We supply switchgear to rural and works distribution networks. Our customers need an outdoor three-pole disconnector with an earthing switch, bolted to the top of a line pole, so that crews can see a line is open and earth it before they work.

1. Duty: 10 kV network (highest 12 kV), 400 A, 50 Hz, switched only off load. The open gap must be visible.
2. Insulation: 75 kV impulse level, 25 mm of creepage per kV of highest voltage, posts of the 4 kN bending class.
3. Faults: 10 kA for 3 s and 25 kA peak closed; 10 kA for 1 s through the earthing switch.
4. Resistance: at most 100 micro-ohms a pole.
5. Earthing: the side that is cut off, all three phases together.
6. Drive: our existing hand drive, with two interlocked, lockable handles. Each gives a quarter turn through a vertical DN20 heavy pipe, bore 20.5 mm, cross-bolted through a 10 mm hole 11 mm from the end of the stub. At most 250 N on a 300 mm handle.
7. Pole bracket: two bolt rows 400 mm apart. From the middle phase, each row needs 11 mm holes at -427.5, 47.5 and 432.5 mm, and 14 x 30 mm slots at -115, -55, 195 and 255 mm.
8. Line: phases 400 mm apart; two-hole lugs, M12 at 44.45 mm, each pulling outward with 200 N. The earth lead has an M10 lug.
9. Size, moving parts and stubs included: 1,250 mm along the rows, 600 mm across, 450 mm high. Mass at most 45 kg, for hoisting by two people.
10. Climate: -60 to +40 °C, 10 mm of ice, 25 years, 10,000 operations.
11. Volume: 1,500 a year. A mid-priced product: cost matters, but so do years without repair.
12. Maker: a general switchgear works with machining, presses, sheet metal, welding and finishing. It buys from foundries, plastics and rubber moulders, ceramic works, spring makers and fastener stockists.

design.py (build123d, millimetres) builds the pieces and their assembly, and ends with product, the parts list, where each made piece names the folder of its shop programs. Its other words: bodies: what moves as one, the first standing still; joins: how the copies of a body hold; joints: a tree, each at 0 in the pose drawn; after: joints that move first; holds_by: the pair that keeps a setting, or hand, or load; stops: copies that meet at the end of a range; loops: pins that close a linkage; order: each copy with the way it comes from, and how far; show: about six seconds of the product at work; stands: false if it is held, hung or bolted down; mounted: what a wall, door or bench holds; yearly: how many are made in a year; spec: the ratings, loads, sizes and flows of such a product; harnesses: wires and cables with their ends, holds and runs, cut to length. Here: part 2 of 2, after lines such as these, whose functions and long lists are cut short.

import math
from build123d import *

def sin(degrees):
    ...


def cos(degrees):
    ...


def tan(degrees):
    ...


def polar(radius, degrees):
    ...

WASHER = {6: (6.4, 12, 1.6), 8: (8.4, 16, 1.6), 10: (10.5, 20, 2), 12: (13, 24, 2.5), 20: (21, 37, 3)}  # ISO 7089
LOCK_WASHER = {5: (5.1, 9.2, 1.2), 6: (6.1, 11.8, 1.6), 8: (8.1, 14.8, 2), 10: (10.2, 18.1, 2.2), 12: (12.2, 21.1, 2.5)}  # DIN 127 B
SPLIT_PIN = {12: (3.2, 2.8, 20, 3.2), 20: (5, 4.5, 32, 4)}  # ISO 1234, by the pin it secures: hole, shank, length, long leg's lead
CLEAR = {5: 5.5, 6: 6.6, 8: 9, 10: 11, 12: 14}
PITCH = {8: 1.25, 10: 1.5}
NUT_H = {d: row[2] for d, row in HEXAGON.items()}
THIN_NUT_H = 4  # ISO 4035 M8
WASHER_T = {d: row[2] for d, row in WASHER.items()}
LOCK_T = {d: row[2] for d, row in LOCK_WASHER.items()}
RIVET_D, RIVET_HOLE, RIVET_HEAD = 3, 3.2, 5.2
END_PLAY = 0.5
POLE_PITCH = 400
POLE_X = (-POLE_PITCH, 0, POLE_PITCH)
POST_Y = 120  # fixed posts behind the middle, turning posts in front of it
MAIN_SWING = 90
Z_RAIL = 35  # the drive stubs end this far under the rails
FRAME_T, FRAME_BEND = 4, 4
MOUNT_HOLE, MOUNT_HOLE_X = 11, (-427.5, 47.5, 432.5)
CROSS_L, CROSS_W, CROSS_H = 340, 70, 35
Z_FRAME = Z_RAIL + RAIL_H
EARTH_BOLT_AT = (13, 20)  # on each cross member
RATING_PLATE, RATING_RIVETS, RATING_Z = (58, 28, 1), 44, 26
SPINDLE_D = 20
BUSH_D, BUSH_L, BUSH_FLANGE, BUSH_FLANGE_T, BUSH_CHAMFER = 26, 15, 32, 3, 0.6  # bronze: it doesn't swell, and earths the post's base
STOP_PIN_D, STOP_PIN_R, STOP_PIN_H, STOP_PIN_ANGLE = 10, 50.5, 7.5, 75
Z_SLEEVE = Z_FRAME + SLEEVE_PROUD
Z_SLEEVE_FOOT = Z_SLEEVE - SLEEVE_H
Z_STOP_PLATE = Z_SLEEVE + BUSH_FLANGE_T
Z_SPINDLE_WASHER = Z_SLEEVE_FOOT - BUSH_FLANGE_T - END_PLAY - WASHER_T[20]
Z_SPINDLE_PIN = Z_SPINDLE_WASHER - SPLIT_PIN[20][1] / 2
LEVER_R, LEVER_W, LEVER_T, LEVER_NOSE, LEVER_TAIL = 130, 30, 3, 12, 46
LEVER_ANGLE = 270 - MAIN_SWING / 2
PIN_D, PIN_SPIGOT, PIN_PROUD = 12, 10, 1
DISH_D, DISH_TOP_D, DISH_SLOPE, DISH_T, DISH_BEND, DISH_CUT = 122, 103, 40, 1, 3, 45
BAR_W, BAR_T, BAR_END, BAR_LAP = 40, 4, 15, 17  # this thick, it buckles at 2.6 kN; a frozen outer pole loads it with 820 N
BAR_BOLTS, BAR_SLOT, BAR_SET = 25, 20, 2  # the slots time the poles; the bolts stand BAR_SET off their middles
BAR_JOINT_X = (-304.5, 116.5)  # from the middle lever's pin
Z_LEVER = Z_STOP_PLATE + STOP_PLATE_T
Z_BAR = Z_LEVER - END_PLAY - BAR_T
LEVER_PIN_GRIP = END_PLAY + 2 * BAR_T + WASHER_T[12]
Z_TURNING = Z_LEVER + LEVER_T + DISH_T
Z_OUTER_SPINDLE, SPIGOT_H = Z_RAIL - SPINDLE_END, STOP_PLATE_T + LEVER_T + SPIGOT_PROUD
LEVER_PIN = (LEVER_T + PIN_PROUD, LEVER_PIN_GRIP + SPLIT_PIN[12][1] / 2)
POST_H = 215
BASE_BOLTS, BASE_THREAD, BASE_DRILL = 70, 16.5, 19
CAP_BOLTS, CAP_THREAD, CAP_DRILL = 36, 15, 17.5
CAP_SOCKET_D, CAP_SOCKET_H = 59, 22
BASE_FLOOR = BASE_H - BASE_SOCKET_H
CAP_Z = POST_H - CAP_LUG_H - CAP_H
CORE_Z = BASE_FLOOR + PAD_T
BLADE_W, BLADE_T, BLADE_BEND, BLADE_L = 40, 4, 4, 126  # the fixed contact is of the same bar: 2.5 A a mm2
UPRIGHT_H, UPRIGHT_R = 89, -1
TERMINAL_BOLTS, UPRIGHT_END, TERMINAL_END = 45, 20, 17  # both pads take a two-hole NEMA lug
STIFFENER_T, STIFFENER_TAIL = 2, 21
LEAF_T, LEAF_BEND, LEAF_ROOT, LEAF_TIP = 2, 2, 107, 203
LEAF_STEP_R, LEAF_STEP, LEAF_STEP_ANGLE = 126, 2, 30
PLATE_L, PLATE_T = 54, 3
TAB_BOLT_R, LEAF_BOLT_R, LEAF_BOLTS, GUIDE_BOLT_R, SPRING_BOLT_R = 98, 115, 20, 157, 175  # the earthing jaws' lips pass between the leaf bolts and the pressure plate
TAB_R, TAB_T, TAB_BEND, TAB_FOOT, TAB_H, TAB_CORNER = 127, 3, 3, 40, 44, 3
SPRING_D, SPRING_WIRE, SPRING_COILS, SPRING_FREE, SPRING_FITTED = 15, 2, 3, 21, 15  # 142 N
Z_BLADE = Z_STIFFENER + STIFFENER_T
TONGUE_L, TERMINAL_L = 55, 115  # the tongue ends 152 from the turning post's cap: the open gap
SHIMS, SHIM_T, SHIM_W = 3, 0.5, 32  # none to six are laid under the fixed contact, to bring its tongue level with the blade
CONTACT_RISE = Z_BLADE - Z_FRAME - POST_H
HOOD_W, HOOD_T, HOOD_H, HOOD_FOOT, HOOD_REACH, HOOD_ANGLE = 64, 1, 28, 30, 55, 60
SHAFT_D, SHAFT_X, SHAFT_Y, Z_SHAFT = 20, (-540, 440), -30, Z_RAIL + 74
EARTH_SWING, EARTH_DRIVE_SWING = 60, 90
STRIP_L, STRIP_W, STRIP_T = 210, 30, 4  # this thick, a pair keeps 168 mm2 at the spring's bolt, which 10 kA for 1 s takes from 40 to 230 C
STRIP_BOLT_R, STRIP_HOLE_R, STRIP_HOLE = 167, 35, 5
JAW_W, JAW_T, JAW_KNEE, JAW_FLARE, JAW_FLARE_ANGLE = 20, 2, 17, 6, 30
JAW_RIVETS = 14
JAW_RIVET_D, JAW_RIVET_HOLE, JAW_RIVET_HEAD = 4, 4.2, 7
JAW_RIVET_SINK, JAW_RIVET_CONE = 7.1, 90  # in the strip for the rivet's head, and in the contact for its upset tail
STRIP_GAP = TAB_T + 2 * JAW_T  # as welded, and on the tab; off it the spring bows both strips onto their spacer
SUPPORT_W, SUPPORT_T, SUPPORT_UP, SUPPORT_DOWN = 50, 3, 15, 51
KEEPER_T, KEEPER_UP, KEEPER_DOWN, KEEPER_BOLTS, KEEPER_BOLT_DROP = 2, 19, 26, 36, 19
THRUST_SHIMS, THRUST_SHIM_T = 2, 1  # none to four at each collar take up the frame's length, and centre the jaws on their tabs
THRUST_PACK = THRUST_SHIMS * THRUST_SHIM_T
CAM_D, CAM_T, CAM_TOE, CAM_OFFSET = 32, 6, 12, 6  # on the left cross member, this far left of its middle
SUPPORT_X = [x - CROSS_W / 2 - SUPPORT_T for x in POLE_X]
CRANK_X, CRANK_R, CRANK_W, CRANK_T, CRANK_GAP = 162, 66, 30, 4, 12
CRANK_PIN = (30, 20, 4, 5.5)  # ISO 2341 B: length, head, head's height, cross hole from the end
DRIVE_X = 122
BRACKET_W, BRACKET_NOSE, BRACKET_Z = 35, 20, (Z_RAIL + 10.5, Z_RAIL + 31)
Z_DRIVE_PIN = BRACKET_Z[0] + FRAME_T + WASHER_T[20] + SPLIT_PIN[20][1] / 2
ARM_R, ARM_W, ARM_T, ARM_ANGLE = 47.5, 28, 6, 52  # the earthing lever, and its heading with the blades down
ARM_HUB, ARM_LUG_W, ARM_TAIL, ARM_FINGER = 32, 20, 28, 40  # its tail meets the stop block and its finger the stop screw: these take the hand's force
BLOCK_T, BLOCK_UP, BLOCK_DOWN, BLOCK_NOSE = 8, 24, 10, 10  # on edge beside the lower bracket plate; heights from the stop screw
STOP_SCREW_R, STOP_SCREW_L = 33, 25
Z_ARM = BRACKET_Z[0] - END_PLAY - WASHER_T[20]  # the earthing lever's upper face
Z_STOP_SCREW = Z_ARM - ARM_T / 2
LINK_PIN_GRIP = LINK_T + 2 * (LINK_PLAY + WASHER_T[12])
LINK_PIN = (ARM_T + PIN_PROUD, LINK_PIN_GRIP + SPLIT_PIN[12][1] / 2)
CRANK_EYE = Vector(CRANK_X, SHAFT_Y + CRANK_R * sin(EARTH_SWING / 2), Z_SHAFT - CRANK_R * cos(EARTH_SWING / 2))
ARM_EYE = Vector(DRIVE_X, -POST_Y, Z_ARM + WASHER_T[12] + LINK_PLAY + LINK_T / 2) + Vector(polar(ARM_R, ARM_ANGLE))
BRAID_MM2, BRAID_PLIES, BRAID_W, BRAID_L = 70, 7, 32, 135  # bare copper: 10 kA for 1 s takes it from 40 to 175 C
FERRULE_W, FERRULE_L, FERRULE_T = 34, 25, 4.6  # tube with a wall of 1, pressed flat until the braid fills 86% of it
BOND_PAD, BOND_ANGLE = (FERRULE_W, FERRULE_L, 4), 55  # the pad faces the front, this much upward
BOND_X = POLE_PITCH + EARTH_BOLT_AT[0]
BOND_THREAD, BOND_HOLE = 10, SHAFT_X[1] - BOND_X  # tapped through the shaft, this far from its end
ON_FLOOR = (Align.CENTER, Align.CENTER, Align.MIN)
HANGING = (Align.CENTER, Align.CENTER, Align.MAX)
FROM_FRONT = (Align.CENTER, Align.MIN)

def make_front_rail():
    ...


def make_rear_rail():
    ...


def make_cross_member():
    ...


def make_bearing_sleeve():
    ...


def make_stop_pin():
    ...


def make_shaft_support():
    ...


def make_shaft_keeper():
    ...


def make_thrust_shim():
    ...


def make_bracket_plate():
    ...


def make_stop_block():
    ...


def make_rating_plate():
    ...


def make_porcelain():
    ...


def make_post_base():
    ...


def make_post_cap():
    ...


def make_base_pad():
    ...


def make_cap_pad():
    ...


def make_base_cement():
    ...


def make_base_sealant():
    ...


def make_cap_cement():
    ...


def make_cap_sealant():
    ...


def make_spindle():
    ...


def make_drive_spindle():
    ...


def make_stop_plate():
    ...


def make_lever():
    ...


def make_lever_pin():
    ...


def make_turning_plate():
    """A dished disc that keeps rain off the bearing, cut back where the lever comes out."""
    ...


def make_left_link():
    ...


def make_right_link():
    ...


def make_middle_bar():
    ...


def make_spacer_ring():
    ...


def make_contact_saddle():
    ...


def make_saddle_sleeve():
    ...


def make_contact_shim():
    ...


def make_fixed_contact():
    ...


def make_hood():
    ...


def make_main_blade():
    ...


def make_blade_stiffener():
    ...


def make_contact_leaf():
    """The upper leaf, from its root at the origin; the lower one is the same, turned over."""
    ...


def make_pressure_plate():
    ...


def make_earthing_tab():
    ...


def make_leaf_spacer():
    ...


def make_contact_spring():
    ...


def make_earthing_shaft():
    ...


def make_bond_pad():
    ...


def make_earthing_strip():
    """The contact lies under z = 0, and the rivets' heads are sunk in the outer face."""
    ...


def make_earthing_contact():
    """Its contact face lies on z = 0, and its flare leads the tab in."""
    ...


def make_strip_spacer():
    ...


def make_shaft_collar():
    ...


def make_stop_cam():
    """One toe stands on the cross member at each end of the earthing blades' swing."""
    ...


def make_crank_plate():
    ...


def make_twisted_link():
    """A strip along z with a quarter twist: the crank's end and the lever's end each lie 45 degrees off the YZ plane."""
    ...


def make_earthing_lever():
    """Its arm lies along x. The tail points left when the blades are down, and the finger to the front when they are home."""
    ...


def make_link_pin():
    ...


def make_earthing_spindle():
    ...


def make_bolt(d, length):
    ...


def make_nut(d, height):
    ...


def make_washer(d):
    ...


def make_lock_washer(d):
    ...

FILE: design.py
def make_split_pin(through):
    """As fitted: its eye stands on z = 0, and its legs open behind a pin of this diameter."""
    _, d, length, lead = SPLIT_PIN[through]
    gap, opened = 0.01 * d, 60
    foot, bend = -d / 3, 0.28 * d - through  # eye and legs bear on the two mouths of the hole
    eye, centre = d / 2 + gap, 1.25 * d
    neck = (centre**2 + gap**2 - eye**2) / (2 * (eye - gap))
    x, z = (neck + gap) * eye / (neck + eye), foot + neck * centre / (neck + eye)
    with BuildPart() as pin:
        for side, leg_l in ((1, length + lead), (-1, length)):
            with BuildSketch(Plane.XY.offset(foot)) as section:
                Circle(d / 2)
                with Locations((side * (gap - d), 0)):
                    Rectangle(2 * d, 2 * d, mode=Mode.SUBTRACT)
            knee = (side * (gap + d - d * cos(opened)), bend - d * sin(opened))
            tail = leg_l - (foot - bend) - d * math.radians(opened)
            with BuildLine(Plane.XZ) as leg:
                Line((side * gap, foot), (side * gap, bend))
                TangentArc((side * gap, bend), knee, tangent=(0, -1))
                Line(knee, (knee[0] + side * tail * sin(opened), knee[1] - tail * cos(opened)))
            sweep(section.sketch, path=leg.line)
        with BuildLine(Plane.XZ) as loop:
            rise = TangentArc((-gap, foot), (-x, z), tangent=(0, 1))
            bow = TangentArc((-x, z), (x, z), tangent=rise % 1)
            TangentArc((x, z), (gap, foot), tangent=bow % 1)
        sweep(section.sketch, path=loop.line)
    return pin.part


def make_crank_pin():
    length, head, head_h, end = CRANK_PIN
    with BuildPart() as pin:
        Cylinder(PIN_D / 2, length, align=HANGING)
        Cylinder(head / 2, head_h, align=ON_FLOOR)
        rims = pin.edges().filter_by(GeomType.CIRCLE).sort_by(Axis.Z)
        chamfer([rims[0], rims[-1]], 1.5)
        with Locations((0, 0, end - length)):
            Cylinder(SPLIT_PIN[12][0] / 2, 2 * PIN_D, rotation=(0, 90, 0), mode=Mode.SUBTRACT)
    return pin.part


def make_bush():
    with BuildPart() as bush:
        Cylinder(BUSH_D / 2, BUSH_L - BUSH_FLANGE_T, align=HANGING)
        Cylinder(BUSH_FLANGE / 2, BUSH_FLANGE_T, align=ON_FLOOR)
        Hole(SPINDLE_D / 2)
        rims = bush.edges().filter_by(GeomType.CIRCLE).group_by(Axis.Z)
        chamfer(rims[0] + rims[-1], BUSH_CHAMFER)
    return bush.part


def make_bond_ferrule():
    """As pressed: the flattened tube and the braid's end in it are one solid palm, punched for its bolt. The braid leaves along y."""
    with BuildPart() as ferrule:
        with BuildSketch(Plane.XZ):
            SlotOverall(FERRULE_W, FERRULE_T, align=FROM_FRONT)
        extrude(amount=FERRULE_L / 2, both=True)
        Hole(CLEAR[10] / 2)
    return ferrule.part


def make_contact_rivet():
    """As set. It goes in from the strip's outer face, and is squeezed against a flat anvil 3 thick that is slid between the jaws,
    until its tail fills the countersink under the contact face at z = 0. It is drilled out from outside to renew a contact."""
    tail = [(d / 2, (JAW_RIVET_SINK - d) / 2 / tan(JAW_RIVET_CONE / 2)) for d in (JAW_RIVET_HEAD, JAW_RIVET_D)]
    head = [(r, JAW_T + STRIP_T - z) for r, z in tail[::-1]]
    with BuildPart() as rivet:
        with BuildSketch(Plane.XZ):
            Polygon((0, tail[0][1]), *tail, *head, (0, head[-1][1]), align=None)
        revolve(axis=Axis.Z)
    return rivet.part


def make_plate_rivet():
    shank, head, high, grip = RIVET_D / 2, RIVET_HEAD / 2, 0.6 * RIVET_D, FRAME_T + RATING_PLATE[2]
    with BuildPart() as rivet:
        with BuildSketch(Plane.XZ):
            with BuildLine():
                TangentArc((0, high), (head, 0), tangent=(1, 0))
                Polyline((head, 0), (shank, 0), (shank, -grip), (head, -grip))
                TangentArc((0, -grip - high), (head, -grip), tangent=(1, 0))
                Line((0, -grip - high), (0, high))
            make_face()
        revolve(axis=Axis.Z)
    return rivet.part


# Places. A bolt's seat has its z pointing out of the work, on the head's side


def up(height):
    return Pos(0, 0, height)


def under(depth):
    """The far face of a pack this thick, facing away."""
    return Pos(0, 0, -depth) * Rot(180, 0, 0)


def across(height, diameter, turn=0):
    """A split pin in a cross hole along x, with its eye and legs lying flat."""
    return Rot(0, 0, turn) * Plane((diameter / 2, 0, height), x_dir=(0, 1, 0), z_dir=(1, 0, 0)).location


def on_shaft(x, angle=0):
    """On the earthing shaft, z toward the left; angle 0 points to the front and 90 upward."""
    return Plane((x, SHAFT_Y, Z_SHAFT), x_dir=(0, -1, 0), z_dir=(-1, 0, 0)).location * Rot(0, 0, angle)


MEMBERS = [Pos(x, 0, Z_FRAME) for x in POLE_X]
AXES = [Pos(x, -POST_Y) * Rot(0, 0, LEVER_ANGLE) for x in POLE_X]
POSTS = [axis * up(Z_TURNING) for axis in AXES] + [member * Pos(0, POST_Y) * Rot(0, 0, 90) for member in MEMBERS]
CAP_SOCKETS = [post * under(-CAP_Z - CAP_SOCKET_H) for post in POSTS]
BLADES = [Pos(x, -POST_Y, Z_BLADE) for x in POLE_X]
CONTACTS = [Pos(x, POST_Y, Z_BLADE) for x in POLE_X]
BLADE_FACES = [blade * up(BLADE_T / 2) * Rot(0, turn, 0) * up(BLADE_T / 2) for blade in BLADES for turn in (0, 180)]
EARTH_BLADES = [on_shaft(x - TAB_R) for x in POLE_X]
STRIPS = [blade * Rot(turn, 0, 0) * up(STRIP_GAP / 2) for blade in EARTH_BLADES for turn in (0, 180)]
JAWS = [blade * Pos(STRIP_L - JAW_W / 2, 0) * Rot(0, turn, 0) * up(TAB_T / 2) for blade in EARTH_BLADES for turn in (0, 180)]
THRUST_FACES = [on_shaft(SUPPORT_X[0] - KEEPER_T), on_shaft(SUPPORT_X[2] + SUPPORT_T) * Rot(0, 180, 0)]
EARTH_DRIVE = Pos(DRIVE_X, -POST_Y) * Rot(0, 0, ARM_ANGLE)
STOP_BLOCK = Plane((DRIVE_X - BRACKET_W / 2 - BLOCK_T, -POST_Y - STOP_SCREW_R, Z_STOP_SCREW), x_dir=(0, 1, 0), z_dir=(1, 0, 0)).location
STOP_SCREW_TIP = STOP_BLOCK * up(BLOCK_T + (BRACKET_W - ARM_LUG_W) / 2)
LEVER_PINS = [axis * Pos(LEVER_R, 0, Z_LEVER) * Rot(0, 0, 90 - LEVER_ANGLE) for axis in AXES]
LINK_SEAT = EARTH_DRIVE * Pos(ARM_R, 0) * under(-Z_ARM)
BAR = Pos(0, -POST_Y, Z_BAR) * Pos(polar(LEVER_R, LEVER_ANGLE))
CRANK_ANGLE = 270 - EARTH_SWING / 2
CRANK_SEAT = on_shaft(CRANK_X + CRANK_GAP / 2 + CRANK_T, CRANK_ANGLE) * Pos(CRANK_R, 0) * under(0)
LINK = Plane(CRANK_EYE, x_dir=(ARM_EYE - CRANK_EYE).cross(Vector(0, 0, 1)), z_dir=ARM_EYE - CRANK_EYE).location * Rot(0, 0, 45)
RATING = Plane((POLE_PITCH, CROSS_L / 2 + FRAME_T, Z_RAIL + RATING_Z), x_dir=(-1, 0, 0), z_dir=(0, 1, 0)).location
FRAME_BOND = MEMBERS[2] * Pos(EARTH_BOLT_AT)
SHAFT_BOND = Pos(BOND_X, SHAFT_Y, Z_SHAFT) * Rot(90 - BOND_ANGLE, 0, 0) * up(SHAFT_D / 2 + BOND_PAD[2] + FERRULE_T)
FERRULES = [FRAME_BOND, SHAFT_BOND * up(-FERRULE_T)]

PACK = LEAF_STEP + LEAF_T + PLATE_T  # from the blade's face to the pressure plate's
BASE_SEATS = [post * Pos(side * BASE_BOLTS / 2, 0) * under(DISH_T + LEVER_T if k < 3 else FRAME_T) * Rot(0, 0, 30) for k, post in enumerate(POSTS) for side in (-1, 1)]
CONTACT_SEATS = [contact * Pos(0, side * CAP_BOLTS / 2, BLADE_T + hood) for contact in CONTACTS for side, hood in ((-1, 0), (1, HOOD_T))]
BLADE_SEATS = [blade * Pos(*polar(-CAP_BOLTS / 2, LEVER_ANGLE), BLADE_T) for blade in BLADES]
STIFFENER_SEATS = [blade * Pos(polar(CAP_BOLTS / 2, LEVER_ANGLE)) for blade in BLADES]
TERMINAL_SEATS = [
    *[blade * Pos(0, UPRIGHT_R, UPRIGHT_H - UPRIGHT_END - k * TERMINAL_BOLTS) * Rot(-90, 0, 0) * up(BLADE_T / 2) for blade in BLADES for k in (0, 1)],
    *[contact * Pos(0, TERMINAL_L - TERMINAL_END - k * TERMINAL_BOLTS, BLADE_T) for contact in CONTACTS for k in (0, 1)],
]
LEAF_SEATS = [blade * Pos(side * LEAF_BOLTS / 2, LEAF_BOLT_R) * under(LEAF_T + TAB_T) for blade in BLADES for side in (-1, 1)]
TAB_SEATS = [blade * Pos(0, TAB_BOLT_R, BLADE_T) for blade in BLADES]
GUIDE_SEATS = [blade * Pos(0, GUIDE_BOLT_R) * under(PACK) for blade in BLADES]
MAIN_SPRING_SEATS = [blade * Pos(0, SPRING_BOLT_R) * under(PACK) for blade in BLADES]
EARTH_SPRING_SEATS = [blade * Pos(STRIP_BOLT_R, 0, STRIP_GAP / 2 + STRIP_T) for blade in EARTH_BLADES]
BAR_SEATS = [BAR * Pos(x + side * BAR_BOLTS / 2, 0, BAR_T) for x in BAR_JOINT_X for side in (-1, 1)]
KEEPER_SEATS = [face * Pos(side * KEEPER_BOLTS / 2, -KEEPER_BOLT_DROP, THRUST_PACK) for face in THRUST_FACES for side in (-1, 1)]
EARTH_SEATS = [member * Pos(EARTH_BOLT_AT) * under(FRAME_T) for member in (MEMBERS[2], MEMBERS[0])]

LEAF_GRIP = BLADE_T + 2 * LEAF_T + TAB_T
TAB_GRIP = BLADE_T + STIFFENER_T + TAB_T
PACK_GRIP = BLADE_T + 2 * PACK
STRIP_GRIP = STRIP_GAP + 2 * STRIP_T
KEEPER_GRIP = THRUST_PACK + KEEPER_T + SUPPORT_T
EARTH_GRIPS = (FRAME_T + FERRULE_T, FRAME_T)  # the bond's bolt, and the free one for the down lead

if __name__ == "__main__":
    cross_member, sleeve, stop_pin, support = make_cross_member(), make_bearing_sleeve(), make_stop_pin(), make_shaft_support()
    keeper, bracket_plate, bush, plate_rivet = make_shaft_keeper(), make_bracket_plate(), make_bush(), make_plate_rivet()
    porcelain, post_base, post_cap, base_pad, cap_pad = make_porcelain(), make_post_base(), make_post_cap(), make_base_pad(), make_cap_pad()
    base_cement, base_sealant, cap_cement, cap_sealant = make_base_cement(), make_base_sealant(), make_cap_cement(), make_cap_sealant()
    outer_spindle, stop_plate, lever, lever_pin = make_spindle(), make_stop_plate(), make_lever(), make_lever_pin()
    turning_plate, spacer_ring, shim = make_turning_plate(), make_spacer_ring(), make_contact_shim()
    saddle, saddle_sleeve, fixed_contact, hood = make_contact_saddle(), make_saddle_sleeve(), make_fixed_contact(), make_hood()
    main_blade, stiffener, leaf, pressure_plate = make_main_blade(), make_blade_stiffener(), make_contact_leaf(), make_pressure_plate()
    tab, leaf_spacer, spring = make_earthing_tab(), make_leaf_spacer(), make_contact_spring()
    strip, jaw, jaw_rivet, strip_spacer = make_earthing_strip(), make_earthing_contact(), make_contact_rivet(), make_strip_spacer()
    collar, thrust_shim, crank_plate, ferrule = make_shaft_collar(), make_thrust_shim(), make_crank_plate(), make_bond_ferrule()
    bolt = {size: make_bolt(*size) for size in ((5, 16), (6, 20), (6, 35), (8, 16), (8, 20), (8, 25), (8, 35), (8, 45), (8, 55), (10, 20), (10, 25), (12, 35))}
    nut, thin_nut = {d: make_nut(d, height) for d, height in NUT_H.items()}, make_nut(8, THIN_NUT_H)
    washer, lock = {d: make_washer(d) for d in WASHER}, {d: make_lock_washer(d) for d in LOCK_WASHER}
    split_pin = {d: make_split_pin(d) for d in SPLIT_PIN}

    assembly = Compound(children=[
        Pos(0, -CROSS_L / 2, Z_RAIL) * make_front_rail(),  # Front rail-1
        Pos(0, CROSS_L / 2, Z_RAIL) * make_rear_rail(),  # Rear rail-1
        *[place * cross_member for place in MEMBERS],  # Cross member
        *[axis * up(Z_SLEEVE_FOOT) * sleeve for axis in AXES],  # Bearing sleeve
        *[place * Pos(0, -POST_Y, STOP_PIN_H) * Pos(polar(STOP_PIN_R, STOP_PIN_ANGLE)) * stop_pin for place in MEMBERS],  # Stop pin
        *[on_shaft(x + SUPPORT_T) * support for x in SUPPORT_X],  # Shaft support
        *[Pos(DRIVE_X, -POST_Y, z) * Rot(0, 0, 90) * bracket_plate for z in BRACKET_Z],  # Bracket plate
        STOP_BLOCK * make_stop_block(),  # Stop block-1
        STOP_SCREW_TIP * under(STOP_SCREW_L) * bolt[8, STOP_SCREW_L],  # Stop screw-1
        STOP_BLOCK * under(0) * nut[8],  # Stop lock nut-1
        *[axis * end * bush for end in (up(Z_SLEEVE), under(-Z_SLEEVE_FOOT)) for axis in AXES],  # Bush
        RATING * make_rating_plate(),  # Rating plate-1
        *[RATING * Pos(side * RATING_RIVETS / 2, 0, RATING_PLATE[2]) * plate_rivet for side in (-1, 1)],  # Plate rivet

        *[post * post_base for post in POSTS],  # Post base
        *[post * up(CORE_Z) * porcelain for post in POSTS],  # Porcelain
        *[post * up(CAP_Z) * post_cap for post in POSTS],  # Post cap
        *[post * up(BASE_FLOOR) * base_pad for post in POSTS],  # Base pad
        *[post * up(BASE_FLOOR) * base_cement for post in POSTS],  # Base cement
        *[post * up(BASE_FLOOR) * base_sealant for post in POSTS],  # Base sealant
        *[place * cap_pad for place in CAP_SOCKETS],  # Cap pad
        *[place * cap_cement for place in CAP_SOCKETS],  # Cap cement
        *[place * cap_sealant for place in CAP_SOCKETS],  # Cap sealant
        *[seat * lock[10] for seat in BASE_SEATS],  # Base lock washer
        *[seat * up(LOCK_T[10]) * bolt[10, 20] for seat in BASE_SEATS],  # Base bolt

        *[axis * up(Z_OUTER_SPINDLE) * outer_spindle for axis in AXES[::2]],  # Spindle
        AXES[1] * make_drive_spindle(),  # Drive spindle-1
        *[axis * up(Z_STOP_PLATE) * stop_plate for axis in AXES],  # Stop plate
        *[axis * up(Z_LEVER) * lever for axis in AXES],  # Lever
        *[axis * up(Z_LEVER + LEVER_T) * turning_plate for axis in AXES],  # Turning plate
        *[axis * up(Z_SPINDLE_WASHER) * washer[20] for axis in AXES],  # Spindle washer
        *[axis * across(Z_SPINDLE_PIN, SPINDLE_D, 180) * split_pin[20] for axis in AXES],  # Spindle split pin
        *[place * lever_pin for place in LEVER_PINS],  # Lever pin
        *[place * up(-LEVER_PIN_GRIP) * washer[12] for place in LEVER_PINS],  # Pin washer
        *[place * across(-LEVER_PIN[1], PIN_D) * split_pin[12] for place in LEVER_PINS],  # Split pin
        BAR * make_middle_bar(),  # Middle bar-1
        BAR * Pos(-POLE_PITCH, 0, -BAR_T) * make_left_link(),  # Left link-1
        BAR * Pos(POLE_PITCH, 0, -BAR_T) * Rot(0, 0, 180) * make_right_link(),  # Right link-1
        *[BAR * Pos(x, 0, 0 if x else -BAR_T) * spacer_ring for x in POLE_X],  # Spacer ring
        *[seat * washer[8] for seat in BAR_SEATS],  # Bar washer
        *[seat * up(WASHER_T[8]) * bolt[8, 20] for seat in BAR_SEATS],  # Bar bolt
        *[seat * under(2 * BAR_T) * lock[8] for seat in BAR_SEATS],  # Bar lock washer
        *[seat * under(2 * BAR_T + LOCK_T[8]) * nut[8] for seat in BAR_SEATS],  # Bar nut

        *[place * up(-CONTACT_RISE) * saddle for place in CONTACTS],  # Contact saddle
        *[place * Pos(0, side * CAP_BOLTS / 2, -CONTACT_RISE) * saddle_sleeve for place in CONTACTS for side in (-1, 1)],  # Saddle sleeve
        *[place * up((k - SHIMS) * SHIM_T) * Rot(0, 0, 90) * shim for k in range(SHIMS) for place in CONTACTS],  # Contact shim
        *[place * fixed_contact for place in CONTACTS],  # Fixed contact
        *[place * up(BLADE_T) * hood for place in CONTACTS],  # Hood
        *[seat * lock[8] for seat in CONTACT_SEATS],  # Contact lock washer
        *[seat * up(LOCK_T[8]) * bolt[8, 35] for seat in CONTACT_SEATS],  # Contact screw

        *[place * main_blade for place in BLADES],  # Main blade
        *[place * up(-STIFFENER_T) * stiffener for place in BLADES],  # Blade stiffener
        *[place * Pos(0, TAB_R, -LEAF_T) * tab for place in BLADES],  # Earthing tab
        *[face * Pos(0, LEAF_ROOT) * leaf for face in BLADE_FACES],  # Contact leaf
        *[face * Pos(0, SPRING_BOLT_R, PACK - PLATE_T) * Rot(0, 0, 90) * pressure_plate for face in BLADE_FACES],  # Pressure plate
        *[place * Pos(0, SPRING_BOLT_R, -LEAF_STEP) * leaf_spacer for place in BLADES],  # Leaf spacer
        *[seat * bolt[6, 20] for seat in LEAF_SEATS],  # Leaf bolt
        *[seat * under(LEAF_GRIP) * lock[6] for seat in LEAF_SEATS],  # Leaf lock washer
        *[seat * under(LEAF_GRIP + LOCK_T[6]) * nut[6] for seat in LEAF_SEATS],  # Leaf nut
        *[seat * bolt[6, 20] for seat in TAB_SEATS],  # Tab bolt
        *[seat * under(TAB_GRIP) * lock[6] for seat in TAB_SEATS],  # Tab lock washer
        *[seat * under(TAB_GRIP + LOCK_T[6]) * nut[6] for seat in TAB_SEATS],  # Tab nut
        *[seat * bolt[6, 35] for seat in GUIDE_SEATS],  # Guide bolt
        *[seat * under(PACK_GRIP + k * NUT_H[6]) * nut[6] for k in (0, 1) for seat in GUIDE_SEATS],  # Guide nut
        *[seat * spring for seat in MAIN_SPRING_SEATS + EARTH_SPRING_SEATS],  # Contact spring
        *[seat * up(SPRING_FITTED) * washer[8] for seat in MAIN_SPRING_SEATS + EARTH_SPRING_SEATS],  # Seat washer
        *[seat * up(SPRING_FITTED + WASHER_T[8]) * bolt[8, 55] for seat in MAIN_SPRING_SEATS],  # Pressure bolt
        *[seat * under(PACK_GRIP + k * NUT_H[8]) * nut[8] for k in (0, 1) for seat in MAIN_SPRING_SEATS],  # Pressure nut
        *[seat * lock[8] for seat in BLADE_SEATS],  # Blade lock washer
        *[seat * up(LOCK_T[8]) * bolt[8, 20] for seat in BLADE_SEATS],  # Blade screw
        *[seat * lock[8] for seat in STIFFENER_SEATS],  # Stiffener lock washer
        *[seat * up(LOCK_T[8]) * bolt[8, 16] for seat in STIFFENER_SEATS],  # Stiffener screw
        *[seat * bolt[12, 35] for seat in TERMINAL_SEATS],  # Terminal bolt
        *[seat * under(BLADE_T) * washer[12] for seat in TERMINAL_SEATS],  # Terminal washer
        *[seat * under(BLADE_T + WASHER_T[12]) * lock[12] for seat in TERMINAL_SEATS],  # Terminal lock washer
        *[seat * under(BLADE_T + WASHER_T[12] + LOCK_T[12]) * nut[12] for seat in TERMINAL_SEATS],  # Terminal nut

        on_shaft(SHAFT_X[1], BOND_ANGLE) * make_earthing_shaft(),  # Earthing shaft-1
        *[place * strip for place in STRIPS],  # Earthing strip
        *[place * jaw for place in JAWS],  # Earthing contact
        *[place * Pos(0, side * JAW_RIVETS / 2) * jaw_rivet for place in JAWS for side in (-1, 1)],  # Contact rivet
        *[place * Pos(STRIP_BOLT_R, 0, -STRIP_GAP / 2) * strip_spacer for place in EARTH_BLADES],  # Strip spacer
        *[seat * up(SPRING_FITTED + WASHER_T[8]) * bolt[8, 45] for seat in EARTH_SPRING_SEATS],  # Strip bolt
        *[seat * under(STRIP_GRIP) * thin_nut for seat in EARTH_SPRING_SEATS],  # Strip lock nut
        *[seat * under(STRIP_GRIP + THIN_NUT_H) * Rot(0, 0, 30) * nut[8] for seat in EARTH_SPRING_SEATS],  # Strip nut
        *[face * up(THRUST_PACK + END_PLAY) * collar for face in THRUST_FACES],  # Shaft collar
        on_shaft(POLE_X[0] - CAM_OFFSET, CRANK_ANGLE) * make_stop_cam(),  # Stop cam-1
        *[on_shaft(CRANK_X + x, CRANK_ANGLE) * crank_plate for x in (-CRANK_GAP / 2, CRANK_GAP / 2 + CRANK_T)],  # Crank plate
        *[on_shaft(x) * keeper for x in SUPPORT_X[::2]],  # Shaft keeper
        *[face * up(k * THRUST_SHIM_T) * thrust_shim for k in range(THRUST_SHIMS) for face in THRUST_FACES],  # Thrust shim
        *[seat * bolt[5, 16] for seat in KEEPER_SEATS],  # Keeper bolt
        *[seat * under(KEEPER_GRIP) * lock[5] for seat in KEEPER_SEATS],  # Keeper lock washer
        *[seat * under(KEEPER_GRIP + LOCK_T[5]) * nut[5] for seat in KEEPER_SEATS],  # Keeper nut

        EARTH_DRIVE * Rot(0, 0, 90) * make_earthing_spindle(),  # Earthing spindle-1
        EARTH_DRIVE * up(Z_ARM - ARM_T) * make_earthing_lever(),  # Earthing lever-1
        *[EARTH_DRIVE * up(z) * washer[20] for z in (Z_ARM, BRACKET_Z[0] + FRAME_T)],  # Spindle washer
        EARTH_DRIVE * across(Z_DRIVE_PIN, SPINDLE_D, 90) * split_pin[20],  # Spindle split pin-4
        LINK * make_twisted_link(),  # Twisted link-1
        LINK_SEAT * make_link_pin(),  # Link pin-1
        LINK_SEAT * up(-LINK_PIN_GRIP) * washer[12],  # Pin washer-4
        LINK_SEAT * under(0) * washer[12],  # Pin washer-5
        LINK_SEAT * across(-LINK_PIN[1], PIN_D) * split_pin[12],  # Split pin-4
        CRANK_SEAT * make_crank_pin(),  # Crank pin-1
        CRANK_SEAT * under(CRANK_GAP + 2 * CRANK_T) * washer[12],  # Pin washer-6
        CRANK_SEAT * across(CRANK_PIN[3] - CRANK_PIN[0], PIN_D, 180) * split_pin[12],  # Split pin-5

        SHAFT_BOND * under(FERRULE_T) * make_bond_pad(),  # Bond pad-1
        *[place * ferrule for place in FERRULES],  # Bond ferrule
        SHAFT_BOND * washer[10],  # Bond washer-1
        SHAFT_BOND * up(WASHER_T[10]) * lock[10],  # Bond lock washer-1
        SHAFT_BOND * up(WASHER_T[10] + LOCK_T[10]) * bolt[10, 25],  # Bond screw-1
        *[seat * bolt[10, 25] for seat in EARTH_SEATS],  # Earth bolt
        *[seat * under(grip) * washer[10] for seat, grip in zip(EARTH_SEATS, EARTH_GRIPS)],  # Earth washer
        *[seat * under(grip + WASHER_T[10]) * lock[10] for seat, grip in zip(EARTH_SEATS, EARTH_GRIPS)],  # Earth lock washer
        *[seat * under(grip + WASHER_T[10] + LOCK_T[10]) * nut[10] for seat, grip in zip(EARTH_SEATS, EARTH_GRIPS)],  # Earth nut
    ])


# Product. Poles count 1 to 3 from the left; posts 1 to 3 turn, and 4 to 6 are fixed

POLES = (1, 2, 3)
LINE_PULL = 200  # on each terminal, shared by its two bolts
HAND_DRIVE_NM = 75  # at either stub: 250 N on a handle of 300 at the foot of the line pole
SPINDLES = {1: "Spindle-1", 2: "Drive spindle-1", 3: "Spindle-2"}
ABOVE, BELOW, LEFT, RIGHT, FRONT, BEHIND = [0, 0, 1], [0, 0, -1], [-1, 0, 0], [1, 0, 0], [0, -1, 0], [0, 1, 0]
BOND_WAY = [0, -cos(BOND_ANGLE), sin(BOND_ANGLE)]
STEEL, PLATE_METAL = "mild steel S235", "aluminium 5052-H32"
STRONG_STEEL = "structural steel S355"  # for the earthing shaft and its strips
STAINLESS = "stainless steel 1.4404"  # all steel pieces without paint are stainless: plating would last 12 of the 25 years
DUPLEX = "duplex stainless steel 1.4462"  # for the pieces that a stop or a frozen contact strains most
COPPER = "copper ETP"  # half-hard, so that the upright terminal bears the line's pull
BARE, TIN, FRAME_PAINT, SHAFT_PAINT = "stainless steel", "tin", "#9496a3 paint", "#b4b0ae paint"


def copies(names, *numbers):
    """copies("Nut, Bolt", 1, 2) names copies 1 and 2 of both."""
    return [f"{name}-{n}" for name in names.split(", ") for n in numbers]


def pair(n):
    return (2 * n - 1, 2 * n)


def put(names, numbers, way, travel=60):
    """One step for each of these pieces in turn, all from the same side."""
    return [{"put": copies(name, *numbers), "from": way, "travel": travel} for name in names.split(", ")]


def group(name, steps, way, travel):
    return [{"group": name, "steps": steps}, {"put": [f"@{name}"], "from": way, "travel": travel}]


def made(names, material, finish, **more):
    return {name: {"folder": name.lower().replace(" ", "_"), "material": material, "finish": finish, **more} for name in names.split(", ")}


def bought(names, what, **more):
    return {name: {"bought": what, "finish": BARE, **more} for name in names.split(", ")}


def lock_washers(names, d, grams):
    return bought(names, "spring lock washer M{}, DIN 127 B, {} x {} x {}".format(d, *LOCK_WASHER[d]), material=BARE, grams=grams)


def tapped(d, start, end):
    return {"male": False, "d": d, "pitch": PITCH[d], "from": start, "to": end}


def pole_body(n):
    return [
        SPINDLES[n],
        *copies("Stop plate, Lever, Lever pin, Pin washer, Split pin, Spacer ring, Turning plate, Spindle washer, Spindle split pin", n),
        *copies("Post base, Porcelain, Post cap, Base pad, Base cement, Base sealant, Cap pad, Cap cement, Cap sealant", n),
        *copies("Main blade, Blade screw, Blade lock washer, Blade stiffener, Stiffener screw, Stiffener lock washer", n),
        *copies("Earthing tab, Tab bolt, Tab lock washer, Tab nut, Leaf spacer, Guide bolt, Contact spring, Seat washer, Pressure bolt", n),
        *copies("Guide nut, Pressure nut", n, n + 3),
        *copies("Base bolt, Base lock washer, Contact leaf, Pressure plate, Leaf bolt, Leaf lock washer, Leaf nut", *pair(n)),
        *copies("Terminal bolt, Terminal washer, Terminal lock washer, Terminal nut", *pair(n)),
    ]


def post_joins(n):
    return [[f"{end} {fill}-{n}", f"{piece}-{n}", "glue"] for end in ("Base", "Cap") for fill in ("cement", "sealant") for piece in (f"Post {end.lower()}", "Porcelain")]


def frame_steps():
    return [
        {"put": ["Front rail-1"]},
        *put("Cross member", POLES, ABOVE),
        *put("Stop pin, Bearing sleeve", POLES, BELOW),
        *put("Rear rail", [1], BEHIND),
        *put("Shaft support", POLES, LEFT),
        *put("Bracket plate", [1], BEHIND),
        *put("Stop block", [1], BEHIND),
        *put("Bracket plate", [2], BEHIND),
        *put("Bush", POLES, ABOVE),
        *put("Bush", (4, 5, 6), BELOW),
        *put("Rating plate", [1], BEHIND),
        *put("Plate rivet", (1, 2), BEHIND),
    ]

def shaft_steps():
    crank_way = [0, sin(EARTH_SWING / 2), -cos(EARTH_SWING / 2)]
    weldment = [
        {"put": ["Earthing shaft-1"]},
        *put("Stop cam, Shaft collar", [1], LEFT, 160),
        *put("Shaft collar", [2], RIGHT, 100),
        *put("Bond pad", [1], BOND_WAY),
        *[step for k in (1, 2) for step in put("Crank plate", [k], crank_way)],
        *[step for k in range(1, 7) for step in put("Earthing strip", [k], FRONT, 40)],
    ]
    # The weldment is plated and painted before any copper goes on: the tinned contacts are riveted to its zinc seats from outside
    steps = group("shaft weldment", weldment, ABOVE, 60)
    for k in range(1, 7):
        steps += put("Earthing contact", [k], FRONT, 30) + put("Contact rivet", pair(k), LEFT if k % 2 else RIGHT, 30)
    return [
        *group("earthing shaft", steps, ABOVE, 120),
        *put("Shaft keeper", (1, 2), ABOVE),
        *[step for k in range(THRUST_SHIMS) for step in put("Thrust shim", pair(k + 1), ABOVE)],
        *put("Keeper bolt", (1, 2), LEFT, 30),
        *put("Keeper lock washer, Keeper nut", (1, 2), RIGHT, 15),
        *put("Keeper bolt", (3, 4), RIGHT, 30),
        *put("Keeper lock washer, Keeper nut", (3, 4), LEFT, 15),
    ]


def linkage_steps():
    drive = [
        {"put": ["Earthing spindle-1"]},
        *put("Earthing lever, Link pin", [1], ABOVE),
        *put("Spindle washer", [4], ABOVE),
        *put("Pin washer", [5], ABOVE),
        *put("Twisted link", [1], ABOVE),
        *put("Pin washer", [4], ABOVE),
        *put("Split pin", [4], [*polar(1, ARM_ANGLE), 0]),
    ]
    return [
        *put("Spindle washer", [5], BEHIND),
        *group("earthing drive", drive, BELOW, 60),
        *put("Spindle split pin", [4], [*polar(1, 90 + ARM_ANGLE), 0], 40),
        *put("Crank pin", [1], RIGHT),
        *put("Pin washer", [6], LEFT, 20),
        *put("Split pin", [5], [0, -sin(EARTH_SWING / 2), cos(EARTH_SWING / 2)], 25),
        *put("Bond ferrule", [2], BOND_WAY),
        *put("Bond washer, Bond lock washer, Bond screw", [1], BOND_WAY),
        *put("Bond ferrule", [1], ABOVE),
        *put("Earth bolt", (1, 2), BELOW),
        *put("Earth washer, Earth lock washer, Earth nut", (1, 2), ABOVE),
    ]


def post_steps(n):
    def poured(end):
        return [{"put": [f"{end} {fill}-{n}"], "in_place": "poured"} for fill in ("cement", "sealant")]

    return [
        {"put": [f"Post base-{n}"]},
        *put("Base pad, Porcelain", [n], ABOVE),
        *poured("Base"),
        *put("Cap pad, Post cap", [n], ABOVE),
        *poured("Cap"),
    ]


def blade_steps(n):
    upper, lower = pair(n)
    return [
        {"put": [f"Main blade-{n}"]},
        *put("Blade stiffener", [n], BELOW),
        *put("Contact leaf", [lower], BELOW),
        *put("Earthing tab", [n], BELOW),
        *put("Tab bolt, Leaf spacer", [n], ABOVE),
        *put("Tab lock washer, Tab nut", [n], BELOW),
        *put("Contact leaf", [upper], ABOVE),
        *put("Leaf bolt", pair(n), BELOW),
        *put("Leaf lock washer, Leaf nut", pair(n), ABOVE),
        *put("Pressure plate", [upper], ABOVE),
        *put("Pressure plate", [lower], BELOW),
        *put("Guide bolt, Contact spring, Seat washer, Pressure bolt", [n], BELOW, 80),
        *put("Guide nut, Pressure nut", [n], ABOVE),
        *put("Guide nut, Pressure nut", [n + 3], ABOVE),
    ]


def pole_steps(n):
    fixed = n + 3
    column = [
        {"put": [SPINDLES[n]]},
        *put("Stop plate, Lever", [n], ABOVE),
        *put("Lever pin", [n], BELOW),
        *put("Turning plate", [n], ABOVE),
        *group(f"post {n}", post_steps(n), ABOVE, 40),
        *put("Base lock washer, Base bolt", pair(n), BELOW),
    ]
    return [
        *group(f"column {n}", column, ABOVE, 150),
        *put("Spindle washer", [n], BELOW),
        *put("Spindle split pin", [n], [*polar(-1, LEVER_ANGLE), 0], 40),
        *group(f"post {fixed}", post_steps(fixed), ABOVE, 60),
        *put("Base lock washer, Base bolt", pair(fixed), BELOW),
        *put("Saddle sleeve", pair(n), ABOVE),
        *put("Contact saddle", [n], ABOVE),
        *[step for k in range(SHIMS) for step in put("Contact shim", [n + 3 * k], ABOVE)],
        *put("Fixed contact", [n], ABOVE),
        *put("Contact lock washer, Contact screw", [2 * n - 1], ABOVE),
        *put("Hood", [n], ABOVE),
        *put("Contact lock washer, Contact screw", [2 * n], ABOVE),
        *group(f"blade {n}", blade_steps(n), LEFT, 80),
        *put("Blade lock washer, Blade screw, Stiffener lock washer, Stiffener screw", [n], ABOVE),
        *put("Terminal bolt", pair(n), BEHIND, 40),
        *put("Terminal washer, Terminal lock washer, Terminal nut", pair(n), FRONT),
        *put("Terminal bolt", pair(fixed), ABOVE),
        *put("Terminal washer, Terminal lock washer, Terminal nut", pair(fixed), BELOW, 40),
    ]


def bar_steps():
    return [
        *put("Spacer ring", (1, 3), BELOW, 20),
        *put("Middle bar, Left link, Right link", [1], BELOW, 20),
        *put("Spacer ring", [2], BELOW, 20),
        *put("Pin washer", POLES, BELOW, 20),
        *put("Split pin", POLES, BEHIND, 22),
        *put("Bar washer, Bar bolt", (1, 2, 3, 4), ABOVE, 30),
        *put("Bar lock washer, Bar nut", (1, 2, 3, 4), BELOW, 15),
    ]


def setting_steps():
    """The earthing blades get their grip. Then they are driven home until the cam lands, and the stop screw is run up to the lever's finger and locked."""
    return [
        *put("Strip spacer", POLES, ABOVE),
        *put("Contact spring, Seat washer", (4, 5, 6), LEFT),
        *put("Strip bolt", POLES, LEFT),
        *put("Strip lock nut, Strip nut", POLES, RIGHT, 30),
        *group("stop screw", [{"put": ["Stop screw-1"]}, *put("Stop lock nut", [1], RIGHT, 30)], LEFT, 20),
    ]


def bond():
    """One bare copper braid, whose ends run right through the ferrules pressed on them."""
    ends, plies = {}, range(1, BRAID_PLIES + 1)
    for n, (name, seat, ferrule) in enumerate(zip(("frame", "shaft"), ("Cross member-3", "Bond pad-1"), FERRULES), 1):
        mouth = Plane(ferrule * Pos(0, FERRULE_L / 2, FERRULE_T / 2))
        pins = {str(k): mouth.origin + mouth.x_dir * BRAID_W * ((k - 0.5) / BRAID_PLIES - 0.5) for k in plies}
        ends[name] = {"on": seat, "drawn": f"Bond ferrule-{n}", "by": "ring M10", "at": mouth.origin, "out": mouth.y_dir, "row": RIGHT, "pins": pins}
    return {
        "name": "Earthing bond",
        "after": "Earth nut-1",
        "ends": ends,
        "runs": [{"via": ["frame", BRAID_L, "shaft"], "cover": "bonded"}],
        "wires": [["BOND", f"frame.{k}", f"shaft.{k}", f"{BRAID_MM2 / BRAID_PLIES:g} mm2 brown bare thin-stranded flex"] for k in plies],
    }


product = {
    "name": "Outdoor three-pole horizontal disconnector, 10 kV, 400 A, with earthing switch",
    "yearly": 1500,
    "pieces": {
        **made("Front rail, Rear rail, Cross member, Bearing sleeve, Stop pin, Shaft support, Bracket plate", STEEL, FRAME_PAINT),
        **made("Stop block", STEEL, FRAME_PAINT, threads=[tapped(8, [0, 0, 0], [0, 0, BLOCK_T])]),
        **made("Rating plate", PLATE_METAL, "aluminium"),
        **made("Porcelain", "porcelain", "#dedad6 glaze"),  # body C120 of IEC 60672, for posts of the 4 kN class
        **made("Post base", "aluminium A356", "aluminium", threads=[tapped(10, [x, 0, 0], [x, 0, BASE_THREAD]) for x in (-BASE_BOLTS / 2, BASE_BOLTS / 2)]),
        **made("Post cap", "aluminium A356", "aluminium", threads=[tapped(8, [x, 0, POST_H - CAP_Z], [x, 0, POST_H - CAP_Z - CAP_THREAD]) for x in (-CAP_BOLTS / 2, CAP_BOLTS / 2)]),
        **made("Base cement, Cap cement", "cement", "#8c8580 cement"),
        **made("Base sealant, Cap sealant", "silicone", "#9a928c plastic"),
        **made("Base pad, Cap pad", "rubber EPDM", "black rubber"),
        **made("Left link, Middle bar, Right link, Spacer ring", STAINLESS, BARE),
        **made("Spindle, Drive spindle, Earthing spindle, Stop plate, Lever, Lever pin, Earthing lever, Link pin, Blade stiffener", DUPLEX, BARE),
        **made("Turning plate, Contact saddle, Contact shim, Thrust shim, Hood", STAINLESS, BARE),
        **made("Fixed contact, Main blade, Contact leaf, Earthing tab, Earthing contact", COPPER, TIN),
        **made("Pressure plate, Leaf spacer, Strip spacer, Saddle sleeve, Shaft keeper, Twisted link", STAINLESS, BARE),
        **made("Contact spring", "stainless spring steel 1.4568", BARE),
        **made("Earthing shaft", STRONG_STEEL, SHAFT_PAINT, threads=[tapped(BOND_THREAD, [SHAFT_D / 2, 0, BOND_HOLE], [-SHAFT_D / 2, 0, BOND_HOLE])]),
        **made("Earthing strip", STRONG_STEEL, SHAFT_PAINT),
        **made("Crank plate, Shaft collar, Stop cam, Bond pad", STEEL, SHAFT_PAINT),
        **bought("Keeper bolt", "ISO4017 M5x16"),
        **bought("Leaf bolt, Tab bolt", "ISO4017 M6x20"),
        **bought("Guide bolt", "ISO4017 M6x35"),
        **bought("Stiffener screw", "ISO4017 M8x16"),
        **bought("Blade screw, Bar bolt", "ISO4017 M8x20"),
        **bought("Stop screw", "ISO4017 M8x25"),
        **bought("Contact screw", "ISO4017 M8x35"),
        **bought("Strip bolt", "ISO4017 M8x45"),
        **bought("Pressure bolt", "ISO4017 M8x55"),
        **bought("Base bolt", "ISO4017 M10x20"),
        **bought("Earth bolt, Bond screw", "ISO4017 M10x25"),
        **bought("Terminal bolt", "ISO4017 M12x35"),
        **bought("Keeper nut", "ISO4032 M5"),
        **bought("Leaf nut, Tab nut, Guide nut", "ISO4032 M6"),
        **bought("Bar nut, Pressure nut, Strip nut, Stop lock nut", "ISO4032 M8"),
        **bought("Strip lock nut", "ISO4035 M8"),
        **bought("Earth nut", "ISO4032 M10"),
        **bought("Terminal nut", "ISO4032 M12"),
        **bought("Bar washer, Seat washer", "ISO7089 M8"),
        **bought("Earth washer, Bond washer", "ISO7089 M10"),
        **bought("Terminal washer, Pin washer", "ISO7089 M12"),
        **bought("Spindle washer", "ISO7089 M20"),
        **lock_washers("Keeper lock washer", 5, 0.4),
        **lock_washers("Leaf lock washer, Tab lock washer", 6, 0.9),
        **lock_washers("Bar lock washer, Contact lock washer, Blade lock washer, Stiffener lock washer", 8, 1.7),
        **lock_washers("Base lock washer, Earth lock washer, Bond lock washer", 10, 2.7),
        **lock_washers("Terminal lock washer", 12, 4),
        **bought("Split pin", "opened split pin ISO1234 3.2 x 20, in 12 mm pin, stainless steel A4", material="stainless steel", grams=1.4, set=True),
        **bought("Spindle split pin", "opened split pin ISO1234 5 x 32, in 20 mm pin, stainless steel A4", material="stainless steel", grams=5.7, set=True),
        **bought("Crank pin", "clevis pin ISO2341 B 12 x 30, 3.2 mm cross hole, stainless steel A4", material="stainless steel", grams=35),
        **bought("Bush", "flanged sintered bush 20 x 26 x 15, flange 32 x 3", material="sintered bronze SINT-A50, oil-soaked", finish="bronze", grams=27),  # with low-temperature oil
        **bought("Bond ferrule", "tube ferrule for flat braid 70 mm2, 25 long, copper, tinned; pressed flat and punched 11", material="copper", finish=TIN, grams=28),
        **bought("Contact rivet", "countersunk solid rivet GOST 10300 4 x 8, 90 deg head, copper, tinned", material="copper", finish=TIN, grams=1, set=True),
        **bought("Plate rivet", "RIVET 3x5"),
    },
    # Washers, spacer rings and the crank's pin are free to turn on what carries them, and leaves and strips spring a little
    "bodies": {
        "frame": ["Front rail-1"],
        "left pole": pole_body(1),
        "middle pole": pole_body(2),
        "right pole": pole_body(3),
        "coupling bar": [*copies("Middle bar, Left link, Right link", 1), *copies("Bar bolt, Bar washer, Bar lock washer, Bar nut", 1, 2, 3, 4)],
        "earthing blades": [
            *copies("Earthing shaft, Stop cam, Crank pin, Bond pad, Bond screw, Bond washer, Bond lock washer", 1),
            *copies("Crank plate, Shaft collar", 1, 2),
            *copies("Strip spacer, Strip bolt, Strip nut, Strip lock nut", *POLES),
            *copies("Contact spring, Seat washer", 4, 5, 6),
            *copies("Earthing strip, Earthing contact", *range(1, 7)),
            *copies("Contact rivet", *range(1, 13)),
            "Bond ferrule-2",
            "Pin washer-6",
            "Split pin-5",
        ],
        "earthing drive": [*copies("Earthing spindle, Earthing lever, Link pin", 1), *copies("Split pin, Spindle split pin", 4), *copies("Spindle washer, Pin washer", 4, 5)],
        "link": ["Twisted link-1"],
    },
    "joins": [
        # MAG fillet, groove and plug welds
        *[[f"Cross member-{n}", other, "weld"] for n in POLES for other in ("Front rail-1", "Rear rail-1", *copies("Bearing sleeve, Stop pin, Shaft support", n))],
        *[[plate, "Front rail-1", "weld"] for plate in copies("Bracket plate", 1, 2)],
        *[["Stop block-1", other, "weld"] for other in ("Bracket plate-1", "Front rail-1")],
        *[[f"Stop plate-{n}", SPINDLES[n], "weld"] for n in POLES],
        *[[f"Lever-{n}", other, "weld"] for n in POLES for other in (SPINDLES[n], *copies("Stop plate, Lever pin", n))],
        *[["Earthing lever-1", other, "weld"] for other in ("Earthing spindle-1", "Link pin-1")],
        *[[piece, "Earthing shaft-1", "weld"] for piece in ("Stop cam-1", "Bond pad-1", *copies("Crank plate, Shaft collar", 1, 2), *copies("Earthing strip", *range(1, 7)))],
        *[[f"Bush-{k}", f"Bearing sleeve-{n}", "press"] for n in POLES for k in (n, n + 3)],
        *[[f"Contact rivet-{r}", held, "stake"] for k in range(1, 7) for r in pair(k) for held in copies("Earthing strip, Earthing contact", k)],  # solid rivets, upset cold
        *[[f"Spindle split pin-{n}", held, "stake"] for n, held in {**SPINDLES, 4: "Earthing spindle-1"}.items()],
        *[[f"Split pin-{n}", held, "stake"] for n, held in enumerate([*copies("Lever pin", *POLES), "Link pin-1"], 1)],
        *[join for n in range(1, 7) for join in post_joins(n)],
    ],
    "joints": [
        # The contacts grip only when made. Open blades are held by the hand drive's discs and padlock, through the operating pipe
        {"name": "main", "type": "hinge", "on": "frame", "moves": "middle pole", "at": POSTS[1].position, "axis": ABOVE, "range": [0, MAIN_SWING], "holds_by": ["Contact leaf-3", "Fixed contact-2"]},
        {"name": "left post", "type": "hinge", "on": "frame", "moves": "left pole", "at": POSTS[0].position, "axis": ABOVE},
        {"name": "right post", "type": "hinge", "on": "frame", "moves": "right pole", "at": POSTS[2].position, "axis": ABOVE},
        {"name": "bar", "type": "hinge", "on": "middle pole", "moves": "coupling bar", "at": BAR.position, "axis": ABOVE},
        # Lowered blades lie on their stop by their weight. Only the hand drive's interlock makes them wait for the main blades
        {"name": "earthing", "type": "hinge", "on": "frame", "moves": "earthing drive", "at": [DRIVE_X, -POST_Y, BRACKET_Z[0]], "axis": BELOW, "range": [0, EARTH_DRIVE_SWING], "after": {"main": MAIN_SWING}, "holds_by": ["Earthing contact-3", "Earthing tab-2"]},
        {"name": "earthing shaft", "type": "hinge", "on": "frame", "moves": "earthing blades", "at": [0, SHAFT_Y, Z_SHAFT], "axis": LEFT},
        {"name": "link", "type": "ball", "on": "earthing blades", "moves": "link", "at": CRANK_EYE, "axis": RIGHT},
    ],
    "loops": [
        *[{"between": ["coupling bar", pole], "at": (BAR * Pos(x, 0, -BAR_T / 2)).position, "axis": ABOVE} for pole, x in (("left pole", -POLE_PITCH), ("right pole", POLE_PITCH))],
        {"between": ["link", "earthing drive"], "type": "ball", "at": ARM_EYE, "axis": ABOVE},
    ],
    "stops": [
        *[{"joint": "main", "at": end, "between": ["Stop plate-2", "Stop pin-2"]} for end in (0, MAIN_SWING)],  # the outer poles have the same
        {"joint": "earthing", "at": 0, "between": ["Earthing lever-1", "Stop block-1"]},
        *[{"joint": "earthing", "at": end, "between": ["Stop cam-1", "Cross member-1"]} for end in (0, EARTH_DRIVE_SWING)],
    ],
    # Supply: the overhead line, 10 kV, 400 A a pole, in bare bars: rear terminal, tongue, two leaves, blade, upright terminal
    # Earth, 10 kA for 1 s: tab, earthing contacts, strips, shaft, bond, frame, earth bolt. Each fixed joint is tin on zinc, greased
    # The turning posts' bases, the coupling bar and the main stub are earthed through the bronze bushes
    # There is no motor, sensor or control circuit. The interlock and its padlock belong to the hand drive, which stands apart
    "harnesses": [bond()],
    "order": [*frame_steps(), *shaft_steps(), *linkage_steps(), *[step for n in POLES for step in pole_steps(n)], *bar_steps(), *setting_steps()],
    "show": [
        {"move": {"main": MAIN_SWING}, "seconds": 1.6},
        {"move": {"earthing": EARTH_DRIVE_SWING}, "seconds": 1.4},
        {"move": {"earthing": 0}, "seconds": 1.4},
        {"move": {"main": 0}, "seconds": 1.6},
    ],
    "stands": False,
    "mounted": ["Front rail-1", "Rear rail-1"],
    "spec": {
        "size": [1020, 475, 400],
        "grams": 39000,
        "volts": 10000, "amps": 400, "hz": 50, "ka": 10, "bil_kv": 75, "watts_lost": 48, "cooling": "AN", "ip": "IP00",
        "loads": [
            {"on": "Main blade-2", "newtons": LINE_PULL, "way": FRONT, "at": (TERMINAL_SEATS[2].position + TERMINAL_SEATS[3].position) / 2},
            {"on": "Fixed contact-2", "newtons": LINE_PULL, "way": BEHIND, "at": (TERMINAL_SEATS[8].position + TERMINAL_SEATS[9].position) / 2},
            {"joint": "main", "newton_metres": HAND_DRIVE_NM},
            {"joint": "earthing", "newton_metres": HAND_DRIVE_NM},
        ],
        # The arm works the hand drive's handle, which turns each stub through a pipe; both loads are torques in N mm
        "work": [
            {"drive": "main", "by": "arm", "out": "left post", "travel": MAIN_SWING, "newtons": 10000, "rated": 1000 * HAND_DRIVE_NM},
            {"drive": "earthing", "by": "arm", "out": "earthing shaft", "travel": EARTH_SWING, "newtons": 50000, "rated": 1000 * HAND_DRIVE_NM},
        ],
        "mates": [
            *[[pad, "NEMA pad 2"] for pad in copies("Fixed contact, Main blade", *POLES)],
            ["Earth bolt-2", "stud M10"],
            *[[rail, f"holes {b - a:g}"] for rail in copies("Front rail, Rear rail", 1) for a, b in zip(MOUNT_HOLE_X, MOUNT_HOLE_X[1:])],
            *[[stub, "stub 20 for pipe DN20"] for stub in copies("Drive spindle, Earthing spindle", 1)],
        ],
    },
}
